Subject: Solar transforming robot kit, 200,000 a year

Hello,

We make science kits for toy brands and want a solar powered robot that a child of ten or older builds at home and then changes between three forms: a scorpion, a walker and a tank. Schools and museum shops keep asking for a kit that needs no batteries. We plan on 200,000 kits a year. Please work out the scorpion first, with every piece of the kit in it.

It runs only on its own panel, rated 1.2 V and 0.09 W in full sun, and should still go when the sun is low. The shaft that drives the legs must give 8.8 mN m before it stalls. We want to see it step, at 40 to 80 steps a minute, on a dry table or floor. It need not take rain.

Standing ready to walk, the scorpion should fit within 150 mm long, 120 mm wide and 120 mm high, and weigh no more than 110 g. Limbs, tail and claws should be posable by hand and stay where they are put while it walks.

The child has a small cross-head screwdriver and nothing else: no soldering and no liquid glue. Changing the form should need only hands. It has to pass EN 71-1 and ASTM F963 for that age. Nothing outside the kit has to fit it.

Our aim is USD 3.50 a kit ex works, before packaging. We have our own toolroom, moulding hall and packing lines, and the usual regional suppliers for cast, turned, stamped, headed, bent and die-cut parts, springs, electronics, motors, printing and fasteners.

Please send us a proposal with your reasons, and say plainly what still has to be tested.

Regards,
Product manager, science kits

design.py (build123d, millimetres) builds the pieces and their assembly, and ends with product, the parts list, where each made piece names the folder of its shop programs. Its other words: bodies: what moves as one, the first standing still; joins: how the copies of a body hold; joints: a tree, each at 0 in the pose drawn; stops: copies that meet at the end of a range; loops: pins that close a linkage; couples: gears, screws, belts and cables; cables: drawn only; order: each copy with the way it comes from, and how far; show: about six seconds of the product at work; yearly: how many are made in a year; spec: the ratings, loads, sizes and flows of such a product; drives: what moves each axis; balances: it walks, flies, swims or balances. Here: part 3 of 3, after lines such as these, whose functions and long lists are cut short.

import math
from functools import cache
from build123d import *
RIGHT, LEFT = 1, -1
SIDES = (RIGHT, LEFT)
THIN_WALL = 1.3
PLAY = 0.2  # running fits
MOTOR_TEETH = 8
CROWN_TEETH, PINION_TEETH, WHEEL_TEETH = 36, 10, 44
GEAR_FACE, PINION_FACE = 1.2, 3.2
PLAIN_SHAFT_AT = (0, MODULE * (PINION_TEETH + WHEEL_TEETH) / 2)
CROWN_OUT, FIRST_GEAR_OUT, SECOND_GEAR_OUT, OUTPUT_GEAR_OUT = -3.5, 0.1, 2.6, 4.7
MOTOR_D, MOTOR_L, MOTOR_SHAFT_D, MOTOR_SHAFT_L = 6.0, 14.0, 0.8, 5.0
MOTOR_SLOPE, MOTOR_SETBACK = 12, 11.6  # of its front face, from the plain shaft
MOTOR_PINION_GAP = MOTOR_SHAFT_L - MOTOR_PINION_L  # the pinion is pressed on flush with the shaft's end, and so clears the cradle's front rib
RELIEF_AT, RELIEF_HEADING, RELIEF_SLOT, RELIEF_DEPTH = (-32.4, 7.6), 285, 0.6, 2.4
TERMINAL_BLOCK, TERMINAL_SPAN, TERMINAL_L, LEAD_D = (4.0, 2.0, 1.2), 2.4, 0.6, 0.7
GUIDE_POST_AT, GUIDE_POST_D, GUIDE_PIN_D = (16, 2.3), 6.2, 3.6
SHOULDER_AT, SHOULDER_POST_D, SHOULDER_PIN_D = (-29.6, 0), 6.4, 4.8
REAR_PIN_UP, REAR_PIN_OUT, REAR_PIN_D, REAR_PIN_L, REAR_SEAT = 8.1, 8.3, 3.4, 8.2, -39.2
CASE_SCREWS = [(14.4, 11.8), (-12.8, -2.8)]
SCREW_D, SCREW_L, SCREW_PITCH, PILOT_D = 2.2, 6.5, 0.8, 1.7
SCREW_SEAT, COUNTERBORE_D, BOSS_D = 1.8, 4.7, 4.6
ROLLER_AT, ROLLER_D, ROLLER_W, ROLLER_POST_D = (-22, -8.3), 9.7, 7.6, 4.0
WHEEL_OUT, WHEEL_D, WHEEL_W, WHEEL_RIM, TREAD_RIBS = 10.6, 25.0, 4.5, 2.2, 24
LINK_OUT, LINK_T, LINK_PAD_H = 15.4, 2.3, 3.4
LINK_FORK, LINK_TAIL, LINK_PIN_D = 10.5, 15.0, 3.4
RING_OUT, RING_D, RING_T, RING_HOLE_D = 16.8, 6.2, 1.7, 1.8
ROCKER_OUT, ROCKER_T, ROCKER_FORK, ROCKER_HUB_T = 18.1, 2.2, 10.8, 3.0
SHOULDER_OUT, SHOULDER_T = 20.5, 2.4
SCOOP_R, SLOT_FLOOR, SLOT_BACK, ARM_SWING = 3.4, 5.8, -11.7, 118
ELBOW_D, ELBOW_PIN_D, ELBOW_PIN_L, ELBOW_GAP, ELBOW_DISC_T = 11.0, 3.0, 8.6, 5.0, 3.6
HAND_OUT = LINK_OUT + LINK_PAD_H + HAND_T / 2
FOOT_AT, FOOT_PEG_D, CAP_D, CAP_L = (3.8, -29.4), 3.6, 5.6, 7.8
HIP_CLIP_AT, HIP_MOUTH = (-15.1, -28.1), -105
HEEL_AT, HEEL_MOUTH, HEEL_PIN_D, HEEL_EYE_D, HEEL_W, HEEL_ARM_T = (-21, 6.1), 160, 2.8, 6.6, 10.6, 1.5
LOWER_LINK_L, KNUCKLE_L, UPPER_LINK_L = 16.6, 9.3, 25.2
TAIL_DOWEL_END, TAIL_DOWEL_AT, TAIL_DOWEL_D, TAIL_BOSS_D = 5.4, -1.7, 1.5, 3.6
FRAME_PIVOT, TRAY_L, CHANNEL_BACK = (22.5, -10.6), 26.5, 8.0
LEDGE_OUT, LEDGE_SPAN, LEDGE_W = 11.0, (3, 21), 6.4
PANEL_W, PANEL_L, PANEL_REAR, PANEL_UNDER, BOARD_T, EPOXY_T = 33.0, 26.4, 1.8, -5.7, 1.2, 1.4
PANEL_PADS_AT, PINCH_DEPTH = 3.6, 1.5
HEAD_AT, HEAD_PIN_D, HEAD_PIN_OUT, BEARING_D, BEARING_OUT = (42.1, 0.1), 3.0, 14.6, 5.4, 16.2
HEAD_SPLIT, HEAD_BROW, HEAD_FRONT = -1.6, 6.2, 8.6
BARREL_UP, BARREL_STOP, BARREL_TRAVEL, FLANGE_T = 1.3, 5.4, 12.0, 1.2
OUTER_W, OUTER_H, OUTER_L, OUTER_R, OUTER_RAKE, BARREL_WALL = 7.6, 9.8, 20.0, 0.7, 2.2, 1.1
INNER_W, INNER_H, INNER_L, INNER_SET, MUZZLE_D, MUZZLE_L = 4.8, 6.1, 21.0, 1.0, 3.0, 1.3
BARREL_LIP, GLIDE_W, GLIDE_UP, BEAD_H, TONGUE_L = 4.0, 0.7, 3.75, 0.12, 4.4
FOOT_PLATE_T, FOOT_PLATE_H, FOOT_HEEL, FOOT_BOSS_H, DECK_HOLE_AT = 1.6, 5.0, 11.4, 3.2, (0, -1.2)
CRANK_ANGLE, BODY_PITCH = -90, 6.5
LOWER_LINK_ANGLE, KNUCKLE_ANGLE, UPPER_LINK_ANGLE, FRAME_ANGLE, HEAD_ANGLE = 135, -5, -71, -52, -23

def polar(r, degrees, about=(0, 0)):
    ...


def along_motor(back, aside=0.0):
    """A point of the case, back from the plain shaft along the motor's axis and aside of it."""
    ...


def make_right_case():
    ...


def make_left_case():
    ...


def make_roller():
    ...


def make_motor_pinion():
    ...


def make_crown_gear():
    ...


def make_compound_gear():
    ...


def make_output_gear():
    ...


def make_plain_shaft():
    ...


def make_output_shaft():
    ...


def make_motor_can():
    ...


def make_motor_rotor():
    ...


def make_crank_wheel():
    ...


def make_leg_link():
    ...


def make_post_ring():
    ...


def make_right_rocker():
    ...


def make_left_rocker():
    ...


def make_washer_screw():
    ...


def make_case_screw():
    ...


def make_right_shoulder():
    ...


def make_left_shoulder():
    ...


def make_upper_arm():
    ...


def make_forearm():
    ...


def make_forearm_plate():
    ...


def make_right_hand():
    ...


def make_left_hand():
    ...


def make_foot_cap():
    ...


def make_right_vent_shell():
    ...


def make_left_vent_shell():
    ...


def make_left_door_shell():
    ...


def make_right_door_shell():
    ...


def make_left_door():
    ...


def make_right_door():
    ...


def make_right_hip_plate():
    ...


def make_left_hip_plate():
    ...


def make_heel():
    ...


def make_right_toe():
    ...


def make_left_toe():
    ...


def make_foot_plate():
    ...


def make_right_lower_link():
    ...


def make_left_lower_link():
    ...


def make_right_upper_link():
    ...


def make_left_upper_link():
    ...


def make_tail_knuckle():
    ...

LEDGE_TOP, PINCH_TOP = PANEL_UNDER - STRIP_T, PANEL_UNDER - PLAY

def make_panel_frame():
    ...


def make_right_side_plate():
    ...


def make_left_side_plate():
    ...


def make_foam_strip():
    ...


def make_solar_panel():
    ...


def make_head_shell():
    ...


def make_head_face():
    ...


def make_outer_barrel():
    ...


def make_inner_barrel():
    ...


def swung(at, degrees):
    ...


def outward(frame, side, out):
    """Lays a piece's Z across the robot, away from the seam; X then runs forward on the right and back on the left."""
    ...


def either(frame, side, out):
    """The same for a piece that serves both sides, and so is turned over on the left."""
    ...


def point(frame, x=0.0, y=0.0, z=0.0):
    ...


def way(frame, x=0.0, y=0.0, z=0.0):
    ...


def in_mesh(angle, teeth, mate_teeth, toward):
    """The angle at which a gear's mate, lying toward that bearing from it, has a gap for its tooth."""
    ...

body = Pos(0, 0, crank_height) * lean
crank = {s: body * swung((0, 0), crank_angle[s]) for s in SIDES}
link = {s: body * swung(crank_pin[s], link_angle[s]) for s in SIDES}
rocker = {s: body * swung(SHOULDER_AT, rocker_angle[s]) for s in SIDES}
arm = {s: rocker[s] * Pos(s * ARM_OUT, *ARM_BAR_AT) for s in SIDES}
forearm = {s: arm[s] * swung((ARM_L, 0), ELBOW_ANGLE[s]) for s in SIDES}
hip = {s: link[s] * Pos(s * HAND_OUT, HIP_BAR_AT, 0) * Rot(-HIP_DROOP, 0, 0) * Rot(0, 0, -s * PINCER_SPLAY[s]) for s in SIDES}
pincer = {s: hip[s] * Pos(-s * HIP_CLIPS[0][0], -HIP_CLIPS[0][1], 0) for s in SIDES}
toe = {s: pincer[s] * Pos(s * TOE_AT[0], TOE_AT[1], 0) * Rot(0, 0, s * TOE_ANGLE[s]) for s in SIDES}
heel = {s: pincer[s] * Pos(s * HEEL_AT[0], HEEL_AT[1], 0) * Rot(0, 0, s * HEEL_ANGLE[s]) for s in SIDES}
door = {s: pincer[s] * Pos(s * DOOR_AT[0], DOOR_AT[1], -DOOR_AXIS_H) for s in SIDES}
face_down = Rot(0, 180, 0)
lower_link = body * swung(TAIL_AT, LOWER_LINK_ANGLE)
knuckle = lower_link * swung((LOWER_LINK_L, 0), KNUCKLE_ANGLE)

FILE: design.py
upper_link = knuckle * swung((KNUCKLE_L, 0), UPPER_LINK_ANGLE)
frame_bar = upper_link * swung((UPPER_LINK_L, 0), FRAME_ANGLE)
frame = frame_bar * Pos(0, -FRAME_PIVOT[0], -FRAME_PIVOT[1])
head = frame * swung(HEAD_AT, HEAD_ANGLE)
sting = head * Plane((0, 0, 0), x_dir=(-1, 0, 0), z_dir=(0, 1, 0)).location
outer_barrel = sting * Pos(0, BARREL_UP, BARREL_STOP - FLANGE_T)

second_angle = in_mesh(CRANK_ANGLE, WHEEL_TEETH, PINION_TEETH, 90)
first_angle = in_mesh(second_angle, WHEEL_TEETH, PINION_TEETH, 270)
crown_angle = in_mesh(first_angle, WHEEL_TEETH, PINION_TEETH, 90)
rotor_angle = ((MOTOR_SLOPE + 180 - crown_angle) * CROWN_TEETH + 180) / MOTOR_TEETH + 180
first_gear, second_gear, crown = (body * swung(at, angle) for at, angle in (((0, 0), first_angle), (PLAIN_SHAFT_AT, second_angle), (PLAIN_SHAFT_AT, crown_angle)))
motor = body * swung(PLAIN_SHAFT_AT, MOTOR_SLOPE) * Pos(0, -MOTOR_SETBACK, 0) * Rot(-90, 0, 0)

if __name__ == "__main__":
    compound_gear, wheel, leg_link, ring = make_compound_gear(), make_crank_wheel(), make_leg_link(), make_post_ring()
    case_screw, washer_screw, foam, foot_plate = make_case_screw(), make_washer_screw(), make_foam_strip(), make_foot_plate()
    upper_arm, lower_arm, arm_plate, cap, jaw = make_upper_arm(), make_forearm(), make_forearm_plate(), make_foot_cap(), make_heel()
    assembly = Compound(children=[
        outward(body, RIGHT, 0) * make_right_case(),  # Right case-1
        outward(body, LEFT, 0) * make_left_case(),  # Left case-1
        *[outward(body * Pos(0, *at), RIGHT, SCREW_SEAT) * case_screw for at in CASE_SCREWS],  # Case screw
        outward(body * Pos(0, *ROLLER_AT), RIGHT, 0) * make_roller(),  # Roller-1
        motor * make_motor_can(),  # Motor can-1
        motor * make_motor_rotor(),  # Motor rotor-1
        motor * Pos(0, 0, MOTOR_PINION_GAP) * Rot(0, 0, rotor_angle) * make_motor_pinion(),  # Motor pinion-1
        outward(body * Pos(0, *PLAIN_SHAFT_AT), RIGHT, 0) * make_plain_shaft(),  # Plain shaft-1
        outward(crown, RIGHT, CROWN_OUT) * make_crown_gear(),  # Crown gear-1
        outward(first_gear, RIGHT, FIRST_GEAR_OUT) * compound_gear,  # Compound gear-1
        outward(second_gear, RIGHT, SECOND_GEAR_OUT) * compound_gear,  # Compound gear-2
        outward(crank[RIGHT], RIGHT, OUTPUT_GEAR_OUT) * make_output_gear(),  # Output gear-1
        outward(crank[RIGHT], RIGHT, 0) * make_output_shaft(),  # Output shaft-1
        *[either(crank[s], s, WHEEL_OUT) * wheel for s in SIDES],  # Crank wheel
        *[either(link[s], s, LINK_OUT) * leg_link for s in SIDES],  # Leg link
        *[outward(body * Pos(0, *GUIDE_POST_AT), s, RING_OUT) * ring for s in SIDES],  # Post ring
        outward(rocker[RIGHT], RIGHT, ROCKER_OUT + ROCKER_T) * make_right_rocker(),  # Right rocker-1
        outward(rocker[LEFT], LEFT, ROCKER_OUT + ROCKER_T) * make_left_rocker(),  # Left rocker-1
        outward(rocker[RIGHT], RIGHT, SHOULDER_OUT) * make_right_shoulder(),  # Right shoulder-1
        outward(rocker[LEFT], LEFT, SHOULDER_OUT) * make_left_shoulder(),  # Left shoulder-1
        *[outward(body * Pos(0, *SHOULDER_AT), s, SHOULDER_OUT + SHOULDER_T + PLAY) * washer_screw for s in SIDES],  # Washer screw
        *[arm[s] * Plane((0, 0, 0), x_dir=(0, 1, 0), z_dir=(0, 0, s)).location * upper_arm for s in SIDES],  # Upper arm
        *[either(forearm[s], s, 0) * lower_arm for s in SIDES],  # Forearm
        *[either(forearm[s], s, -ELBOW_GAP / 2) * arm_plate for s in SIDES],  # Forearm plate
        outward(link[RIGHT], RIGHT, HAND_OUT) * make_right_hand(),  # Right hand-1
        outward(link[LEFT], LEFT, HAND_OUT) * make_left_hand(),  # Left hand-1
        *[link[s] * Pos(s * HAND_OUT, FOOT_AT[0], FOOT_AT[1] + CAP_L) * face_down * cap for s in SIDES],  # Foot cap
        pincer[RIGHT] * make_right_hip_plate(),  # Right hip plate-1
        pincer[LEFT] * make_left_hip_plate(),  # Left hip plate-1
        pincer[RIGHT] * make_right_vent_shell(),  # Right vent shell-1
        pincer[LEFT] * make_left_vent_shell(),  # Left vent shell-1
        pincer[RIGHT] * face_down * make_right_door_shell(),  # Right door shell-1
        pincer[LEFT] * face_down * make_left_door_shell(),  # Left door shell-1
        door[RIGHT] * face_down * make_right_door(),  # Right door-1
        door[LEFT] * face_down * make_left_door(),  # Left door-1
        outward(toe[RIGHT], RIGHT, 0) * make_right_toe(),  # Right toe-1
        outward(toe[LEFT], LEFT, 0) * make_left_toe(),  # Left toe-1
        *[either(heel[s], s, 0) * jaw for s in SIDES],  # Heel
        *[body * Pos(0, REAR_SEAT - k * FOOT_PLATE_H, REAR_PIN_UP) * Plane.XZ.location * foot_plate for k in (0, 1)],  # Foot plate
        outward(lower_link, RIGHT, 0) * make_right_lower_link(),  # Right lower link-1
        outward(lower_link, LEFT, 0) * make_left_lower_link(),  # Left lower link-1
        knuckle * Rot(0, 0, 90) * make_tail_knuckle(),  # Tail knuckle-1
        outward(upper_link, RIGHT, 0) * make_right_upper_link(),  # Right upper link-1
        outward(upper_link, LEFT, 0) * make_left_upper_link(),  # Left upper link-1
        frame * make_panel_frame(),  # Panel frame-1
        frame * make_right_side_plate(),  # Right side plate-1
        frame * make_left_side_plate(),  # Left side plate-1
        *[frame * Pos(s * LEDGE_OUT, sum(LEDGE_SPAN) / 2, LEDGE_TOP) * foam for s in SIDES],  # Foam strip
        frame * Pos(0, PANEL_REAR + PANEL_L / 2, PANEL_UNDER) * make_solar_panel(),  # Solar panel-1
        sting * make_head_shell(),  # Head shell-1
        sting * Pos(0, 0, HEAD_SPLIT) * face_down * make_head_face(),  # Head face-1
        outer_barrel * make_outer_barrel(),  # Outer barrel-1
        outer_barrel * Pos(0, 0, INNER_SET) * make_inner_barrel(),  # Inner barrel-1
    ])

RANGES = {
    "tail root": [-59, 13.5], "tail knuckle": [-48, 46], "tail elbow": [-41.5, 123], "frame tilt": [-54.5, 29.5], "head tilt": [-108.5, 191.5],
    "right shoulder": [-237, 113.5], "right arm swing": [0, ARM_SWING], "right elbow": [-33, 213], "right pincer": [-16.5, 39],
    "right toe": [-122.5, 25.5], "right heel": [-39.5, 168], "right door": [0, 181],
    "left arm swing": [0, ARM_SWING], "left elbow": [-48, 198], "left pincer": [-13.5, 43], "left toe": [-127.5, 20.5],
    "left heel": [-38.5, 169], "left door": [0, 181],
}

# ---------------------------------------------------------------- the product

BLUE, GREY, WHITE = "#0a5fd6 plastic", "#c3c8bc plastic", "white plastic"
HANDS = {RIGHT: ("right", "Right", 1), LEFT: ("left", "Left", 2)}
MOTOR = "coreless DC motor 6 x 14, 1.2 V 30 mA 12000 rpm"
STAGE = WHEEL_TEETH / PINION_TEETH


def made(material, finish, *names):
    return {name: {"folder": name.lower().replace(" ", "_"), "material": material, "finish": finish} for name in names}


def pair(*names):
    return [f"{hand} {name}" for name in names for hand in ("Right", "Left")]


def hinge(name, on, moves, at, axis=(1, 0, 0), **more):
    return {"name": name, "type": "hinge", "on": on, "moves": moves, "at": point(at), "axis": way(at, *axis), **more}


def put(copy, along, direction, travel):
    return {"put": [copy], "from": way(along, *direction), "travel": travel}

def group(name, first, *steps):
    return {"group": name, "steps": [{"put": first if isinstance(first, list) else [first]}, *steps]}


def handed(side, degrees):
    """A direction in a pincer's plane, mirrored on the left."""
    x, y = polar(1, degrees)
    return (side * x, y, 0)


X, Y, Z = (1, 0, 0), (0, 1, 0), (0, 0, 1)
BACK, DOWN = (0, -1, 0), (0, 0, -1)

bodies = {
    "body": ["Left case-1", "Right case-1"],
    "crank": ["Output shaft-1", "Output gear-1", "Crank wheel-1", "Crank wheel-2"],
    "second gear": ["Compound gear-2"],
    "first gear": ["Compound gear-1"],
    "crown": ["Crown gear-1"],
    "rotor": ["Motor rotor-1", "Motor pinion-1"],
    "roller": ["Roller-1"],
    "lower link": ["Right lower link-1", "Left lower link-1"],
    "knuckle": ["Tail knuckle-1"],
    "upper link": ["Right upper link-1", "Left upper link-1"],
    "frame": ["Panel frame-1", "Right side plate-1", "Left side plate-1", "Foam strip-1", "Foam strip-2", "Solar panel-1"],
    "head": ["Head shell-1", "Head face-1"],
    "outer barrel": ["Outer barrel-1"],
    "inner barrel": ["Inner barrel-1"],
}
joins = [
    ["Motor pinion-1", "Motor rotor-1", "press"],
    ["Inner barrel-1", "Outer barrel-1", "snap"],
    *[[f"{hand} {half} link-1", "Tail knuckle-1", "snap"] for hand in ("Right", "Left") for half in ("lower", "upper")],
    *[[f"{hand} upper link-1", "Panel frame-1", "snap"] for hand in ("Right", "Left")],
    ["Output gear-1", "Output shaft-1", "press"],
    *[["Plain shaft-1", f"{hand} case-1", "press"] for hand in ("Right", "Left")],
    ["Right lower link-1", "Left lower link-1", "press"],
    ["Right upper link-1", "Left upper link-1", "press"],
    ["Head shell-1", "Head face-1", "press"],
]
INNER_TRAVEL = (0, OUTER_L - BARREL_LIP - FLANGE_T - INNER_SET)
joints = [
    hinge("crank", "body", "crank", body),
    hinge("second gear", "body", "second gear", second_gear * Pos(SECOND_GEAR_OUT + GEAR_FACE, 0, 0)),
    hinge("first gear", "body", "first gear", first_gear * Pos(FIRST_GEAR_OUT + GEAR_FACE, 0, 0)),
    hinge("crown", "body", "crown", crown),
    hinge("rotor", "body", "rotor", motor, Z),
    hinge("roller", "body", "roller", body * Pos(0, *ROLLER_AT)),
    # The tail is set with the toy in the hand: at the ends of these three ranges it would not stand. The stowed foot plates end the first two.
    hinge("tail root", "body", "lower link", lower_link, range=RANGES["tail root"], lifted=True, holds_by=["Left lower link-1", "Left case-1"]),
    hinge("tail knuckle", "lower link", "knuckle", knuckle, range=RANGES["tail knuckle"], lifted=True, holds_by=["Left lower link-1", "Tail knuckle-1"]),
    hinge("tail elbow", "knuckle", "upper link", upper_link, range=RANGES["tail elbow"], lifted=True, holds_by=["Left upper link-1", "Tail knuckle-1"]),
    hinge("frame tilt", "upper link", "frame", frame_bar, range=RANGES["frame tilt"], holds_by=["Left upper link-1", "Panel frame-1"]),
    hinge("head tilt", "frame", "head", head, range=RANGES["head tilt"], holds_by=["Head shell-1", "Right side plate-1"]),
    {"name": "outer barrel", "type": "slide", "on": "head", "moves": "outer barrel", "at": point(outer_barrel), "axis": way(head, *Y), "range": [-BARREL_TRAVEL, 0], "holds_by": ["Outer barrel-1", "Head shell-1"]},
    {"name": "inner barrel", "type": "slide", "on": "outer barrel", "moves": "inner barrel", "at": point(outer_barrel), "axis": way(head, *Y), "range": list(INNER_TRAVEL), "holds_by": ["Inner barrel-1", "Outer barrel-1"]},
]
loops = []
order = [
    group("sting", "Outer barrel-1", put("Inner barrel-1", head, BACK, 25)),
    group("head", "Head shell-1", put("@sting", head, BACK, 32), put("Head face-1", head, BACK, 8)),
    group("motor", ["Motor can-1", "Motor rotor-1"], put("Motor pinion-1", motor, Z, 6)),
    group("output", "Output shaft-1", put("Output gear-1", body, X, 12)),
    # Panel and motor come wired together. The motor drops through the frame's channel, the leads are pressed into their slots,
    # and the panel is stuck down over them. Each tail link is then closed round the leads and clipped on.
    {"put": ["Panel frame-1"]},
    {"put": ["Foam strip-1", "Foam strip-2"], "from": way(frame, *Z), "travel": 10},
    put("Solar panel-1", frame, Z, 10),
    put("@head", frame, Z, 16),
    put("Right side plate-1", frame, Z, 16),
    put("Left side plate-1", frame, Z, 16),
    group("upper link", "Left upper link-1", put("Right upper link-1", body, X, 6)),
    put("@upper link", upper_link, BACK, 20),
    put("Tail knuckle-1", upper_link, BACK, 10),
    group("lower link", "Left lower link-1", put("Right lower link-1", body, X, 6)),
    put("@lower link", lower_link, BACK, 10),
    # The left case takes the tail on its peg. The motor goes into its cradle, and the leads are laid in while the case is open.
    put("Left case-1", body, (-1, 0, 0), 12),
    put("Plain shaft-1", body, X, 22),
    put("Crown gear-1", body, X, 16),
    put("@motor", body, X, 16),
    put("Compound gear-1", body, X, 12),
    put("Compound gear-2", body, X, 10),
    put("@output", body, X, 28),
    put("Roller-1", body, X, 12),
    put("Right case-1", body, X, 20),
    {"put": ["Case screw-1", "Case screw-2"], "from": way(body, *X), "travel": 24},
]

for s, (name, Name, n) in HANDS.items():
    out, case = (s, 0, 0), f"{Name} case-1"
    vent_shell, door_shell = f"{Name} vent shell-1", f"{Name} door shell-1"
    bodies |= {
        f"{name} leg": [f"Leg link-{n}", f"{Name} hand-1", f"Foot cap-{n}"],
        f"{name} rocker": [f"{Name} rocker-1"],
        f"{name} shoulder": [f"{Name} shoulder-1"],
        f"{name} upper arm": [f"Upper arm-{n}"],
        f"{name} forearm": [f"Forearm-{n}", f"Forearm plate-{n}"],
        f"{name} pincer": [vent_shell, door_shell, f"{Name} hip plate-1"],
        f"{name} toe": [f"{Name} toe-1"],
        f"{name} heel": [f"Heel-{n}"],
        f"{name} door": [f"{Name} door-1"],
    }
    joins += [
        [f"Crank wheel-{n}", "Output shaft-1", "press"],
        [f"Post ring-{n}", case, "press"],
        [f"{Name} hand-1", f"Leg link-{n}", "press"],
        [f"Foot cap-{n}", f"{Name} hand-1", "press"],
        [f"Forearm plate-{n}", f"Forearm-{n}", "press"],
        [vent_shell, door_shell, "press"],
        [f"{Name} side plate-1", "Panel frame-1", "press"],
        [f"Foam strip-{n}", "Panel frame-1", "glue"],
        ["Solar panel-1", f"Foam strip-{n}", "glue"],
        [f"Upper arm-{n}", f"{Name} shoulder-1", "snap"],
        [f"{Name} hip plate-1", f"{Name} hand-1", "snap"],
        [f"{Name} door-1", door_shell, "snap"],
        *[[copy, shell, "snap"] for copy in (f"{Name} toe-1", f"Heel-{n}") for shell in (vent_shell, door_shell)],
        ["Foot plate-1", case, "press"],
        ["Foot plate-2", case, "press"],
    ]
    # The arm's lock pin ties the shoulder to its rocker, and frees it when swung out; the spigot's friction then holds it. At this crank angle only the right spike meets its hand.
    unlocked = {"after": {f"{name} arm swing": 60}, "holds_by": [f"{Name} shoulder-1", f"{Name} rocker-1"]}
    if s == RIGHT:
        unlocked |= {"range": RANGES["right shoulder"], "lifted": True}
    joints += [
        hinge(f"{name} leg", "crank", f"{name} leg", link[s] * Pos(s * LINK_OUT, 0, 0)),
        hinge(f"{name} rocker", "body", f"{name} rocker", rocker[s] * Pos(s * (ROCKER_OUT + 0.6), 0, 0)),
        hinge(f"{name} shoulder", f"{name} rocker", f"{name} shoulder", rocker[s] * Pos(s * SHOULDER_OUT, 0, 0), **unlocked),
        hinge(f"{name} arm swing", f"{name} shoulder", f"{name} upper arm", arm[s], (0, 0, -s), range=RANGES[f"{name} arm swing"], holds_by=[f"Upper arm-{n}", f"{Name} shoulder-1"]),
        hinge(f"{name} elbow", f"{name} upper arm", f"{name} forearm", forearm[s], range=RANGES[f"{name} elbow"], after={f"{name} arm swing": 30}, holds_by=[f"Forearm-{n}", f"Upper arm-{n}"]),
        hinge(f"{name} pincer", f"{name} leg", f"{name} pincer", hip[s], (0, 0, -s), range=RANGES[f"{name} pincer"], holds_by=[f"{Name} hip plate-1", f"{Name} hand-1"]),
        hinge(f"{name} toe", f"{name} pincer", f"{name} toe", toe[s], (0, 0, s), range=RANGES[f"{name} toe"], holds_by=[f"{Name} toe-1", vent_shell]),
        hinge(f"{name} heel", f"{name} pincer", f"{name} heel", heel[s], (0, 0, s), range=RANGES[f"{name} heel"], holds_by=[f"Heel-{n}", vent_shell]),
        hinge(f"{name} door", f"{name} pincer", f"{name} door", door[s], range=RANGES[f"{name} door"], holds_by=[f"{Name} door-1", door_shell], lifted=True),
    ]
    loops += [
        {"between": [f"{name} leg", "body"], "type": "slot", "at": point(body, s * LINK_OUT, *GUIDE_POST_AT), "axis": way(body, *X), "along": way(link[s], *Y)},
        {"between": [f"{name} rocker", f"{name} leg"], "type": "slot", "at": point(link[s], s * ROCKER_OUT, -LINK_TAIL), "axis": way(body, *X), "along": way(rocker[s], *Y)},
    ]
    order += [
        put(f"Crank wheel-{n}", body, out, 14),
        put(f"Leg link-{n}", body, out, 10),
        put(f"Post ring-{n}", body, out, 8),
        put(f"{Name} rocker-1", body, out, 10),
        put(f"{Name} shoulder-1", body, out, 10),
        put(f"Washer screw-{n}", body, out, 18),
        group(f"{name} arm", f"Upper arm-{n}", {"put": [f"Forearm plate-{n}"], "path": [way(arm[s], -2 * s), way(arm[s], 0, 14)]}, put(f"Forearm-{n}", body, out, 8)),
        {"put": [f"@{name} arm"], "path": [way(arm[s], 0, 4.5), way(arm[s], 18 * s)]},
        group(f"{name} hand", f"{Name} hand-1", put(f"Foot cap-{n}", link[s], DOWN, 8)),
        put(f"@{name} hand", body, out, 20),
        group(
            f"{name} pincer",
            door_shell,
            put(f"{Name} hip plate-1", pincer[s], Z, 8),
            put(vent_shell, pincer[s], Z, 8),
            put(f"Heel-{n}", pincer[s], handed(s, HEEL_MOUTH), 10),
            put(f"{Name} toe-1", toe[s], Y, 14),
            put(f"{Name} door-1", pincer[s], DOWN, 6),
        ),
        put(f"@{name} pincer", pincer[s], handed(s, HIP_MOUTH + 180), 14),
    ]

order += [
    put("Foot plate-1", body, BACK, 12),
    put("Foot plate-2", body, BACK, 8),
]


def lead(side, colour):
    """From a pad under the panel through its pinch slot and a slack bow, down inside both tail links, round a slack loop in the left half of the chest and through the relief rib to the motor."""
    run = side * TERMINAL_SPAN / 2
    terminal = MOTOR_SETBACK + MOTOR_L + TERMINAL_BLOCK[2] + TERMINAL_L
    inner = LEAD_D * (1 + side)  # the red lead's loop lies inside the black one's
    left = (-1, 0, 0)

    def heading(degrees):
        return (0, *polar(1, degrees))

    route = [  # body, its frame, place in it (across, along, up), direction
        ("frame", frame, (run, PANEL_PADS_AT, PANEL_UNDER - 0.4), heading(-20)),
        ("frame", frame, (run, CHANNEL_BACK - THIN_WALL / 2, PINCH_TOP - PINCH_DEPTH + LEAD_D), Y),
        ("frame", frame, (side * 3.6, 13, -9.2), Y),
        ("upper link", upper_link, (run, UPPER_LINK_L - 1.4, 3), heading(250)),
        ("upper link", upper_link, (run, UPPER_LINK_L - TAIL_DOWEL_END, 1.3), BACK),
        ("upper link", upper_link, (run, 4.4, 1.3), BACK),
        ("upper link", upper_link, (run, -0.6, 3.2), heading(190)),
        ("knuckle", knuckle, (run, KNUCKLE_L / 2, 3.6), BACK),
        ("lower link", lower_link, (run, LOWER_LINK_L, 2.9), heading(200)),
        ("lower link", lower_link, (run, LOWER_LINK_L - TAIL_DOWEL_END, 1.3), BACK),
        ("lower link", lower_link, (run, 4.2, 1.2), BACK),
        ("body", body, (run, -22.3, 13.7), heading(252)),
        ("body", body, (-4.7, -23.8 - inner, 11.2), left),
        ("body", body, (-8.2, -23.8 - inner, 11.2), left),
        ("body", body, (inner - 12, -28.2, 11.6), BACK),
        ("body", body, (-8.2, inner - 32.6, 12), X),
        ("body", body, (-4.8, inner - 32.9, 12), X),
        ("body", body, (inner / 2 + LEAD_D - RELIEF_DEPTH, *RELIEF_AT), heading(RELIEF_HEADING)),
        ("body", body, (run, *along_motor(terminal)), heading(MOTOR_SLOPE)),
    ]
    through = [[name, point(place, *at), way(place, *to)] for name, place, at, to in route]
    return {"d": LEAD_D, "finish": colour, "through": through}


product = {
    "name": "Robot kit, scorpion",
    "yearly": 200000,
    "pieces": {
        **made("ABS", BLUE, *pair("case", "rocker", "vent shell", "door shell", "door"), "Crank wheel", "Upper arm", "Foot cap", "Tail knuckle", "Panel frame", "Head face", "Outer barrel", "Inner barrel"),
        **made("ABS", GREY, *pair("shoulder", "hand", "hip plate", "toe", "lower link", "upper link", "side plate"), "Roller", "Leg link", "Post ring", "Forearm", "Forearm plate", "Heel", "Foot plate", "Head shell"),
        **made("acetal (POM)", WHITE, "Motor pinion", "Crown gear", "Compound gear", "Output gear"),
        **made("cold-heading steel C10C", "nickel", "Plain shaft", "Output shaft"),
        **made("foam", "white foam", "Foam strip"),
        "Case screw": {"bought": f"TAPPING {SCREW_D}x{SCREW_L}"},
        "Washer screw": {
            "bought": f"washer-head tapping screw {SCREW_D} x {SCREW_L}", "finish": "zinc steel", "material": "steel", "grams": 0.4,
            "threads": [{"male": True, "d": SCREW_D, "pitch": -SCREW_PITCH, "from": [0, 0, 0], "to": [0, 0, -SCREW_L]}],
        },
        "Motor can": {"bought": MOTOR, "finish": "nickel", "material": "steel", "grams": 1.7},
        "Motor rotor": {"bought": MOTOR, "finish": "stainless steel", "material": "steel", "grams": 0.06},
        "Solar panel": {"bought": "epoxy solar panel 33 x 26.4, 1.2 V 75 mA", "finish": "#0b0f14 plastic", "material": "FR4", "grams": 3.6},
    },
    "bodies": bodies,
    "joins": joins,
    "joints": joints,
    "stops": [{"joint": f"{name} arm swing", "at": RANGES[f"{name} arm swing"][1], "between": [f"Upper arm-{n}", f"{Name} shoulder-1"]} for name, Name, n in HANDS.values()],
    "loops": loops,
    "couples": [
        {"follows": "second gear", "drive": "crank", "ratio": -STAGE, "between": ["Compound gear-2", "Output gear-1"]},
        {"follows": "first gear", "drive": "second gear", "ratio": -STAGE, "between": ["Compound gear-1", "Compound gear-2"]},
        {"follows": "crown", "drive": "first gear", "ratio": -STAGE, "between": ["Crown gear-1", "Compound gear-1"]},
        {"follows": "rotor", "drive": "crown", "ratio": -CROWN_TEETH / MOTOR_TEETH, "between": ["Motor pinion-1", "Crown gear-1"]},
    ],
    # 0.014 mN m at 30 mA, through 383 : 1 at 0.9 a stage; the panel's 75 mA is the peak. A turn of the crank walks it about 10 mm.
    "drives": [{"joint": "crank", "by": ["Motor can-1", "Motor rotor-1"], "rated": 0.0035, "peak": 0.0088, "speed": 188, "brake": False}],
    # One rail: the panel's 1.2 V, 75 mA, straight to the motor (30 mA running) by a red and a black 32 AWG lead.
    # The kit has no driver, switch or sensor: shading the panel stops it.
    "cables": [lead(RIGHT, "red plastic"), lead(LEFT, "black plastic")],
    "balances": True,
    "order": order,
    "show": [
        {"move": {"tail root": -14, "tail elbow": 12, "frame tilt": -14, "head tilt": 22, "inner barrel": INNER_TRAVEL[1]}, "seconds": 1},
        {"move": {"right toe": -16, "left toe": -16, "right heel": 14, "left heel": 14, "right pincer": -8, "left pincer": -6}, "seconds": 0.5},
        {"move": {"right toe": 12, "left toe": 12, "right heel": -22, "left heel": -22, "right pincer": 10, "left pincer": 12}, "seconds": 0.5},
        {"move": {"crank": -720}, "seconds": 3.85, "steady": True},
        {"move": {"tail root": 0, "tail elbow": 0, "frame tilt": 0, "head tilt": 0, "inner barrel": 0}, "seconds": 0.7},
    ],
    "spec": {"grams": 92.4, "volts": 1.2, "watts": 0.09, "loads": [{"joint": "crank", "newton_metres": 0.0088}]},
}
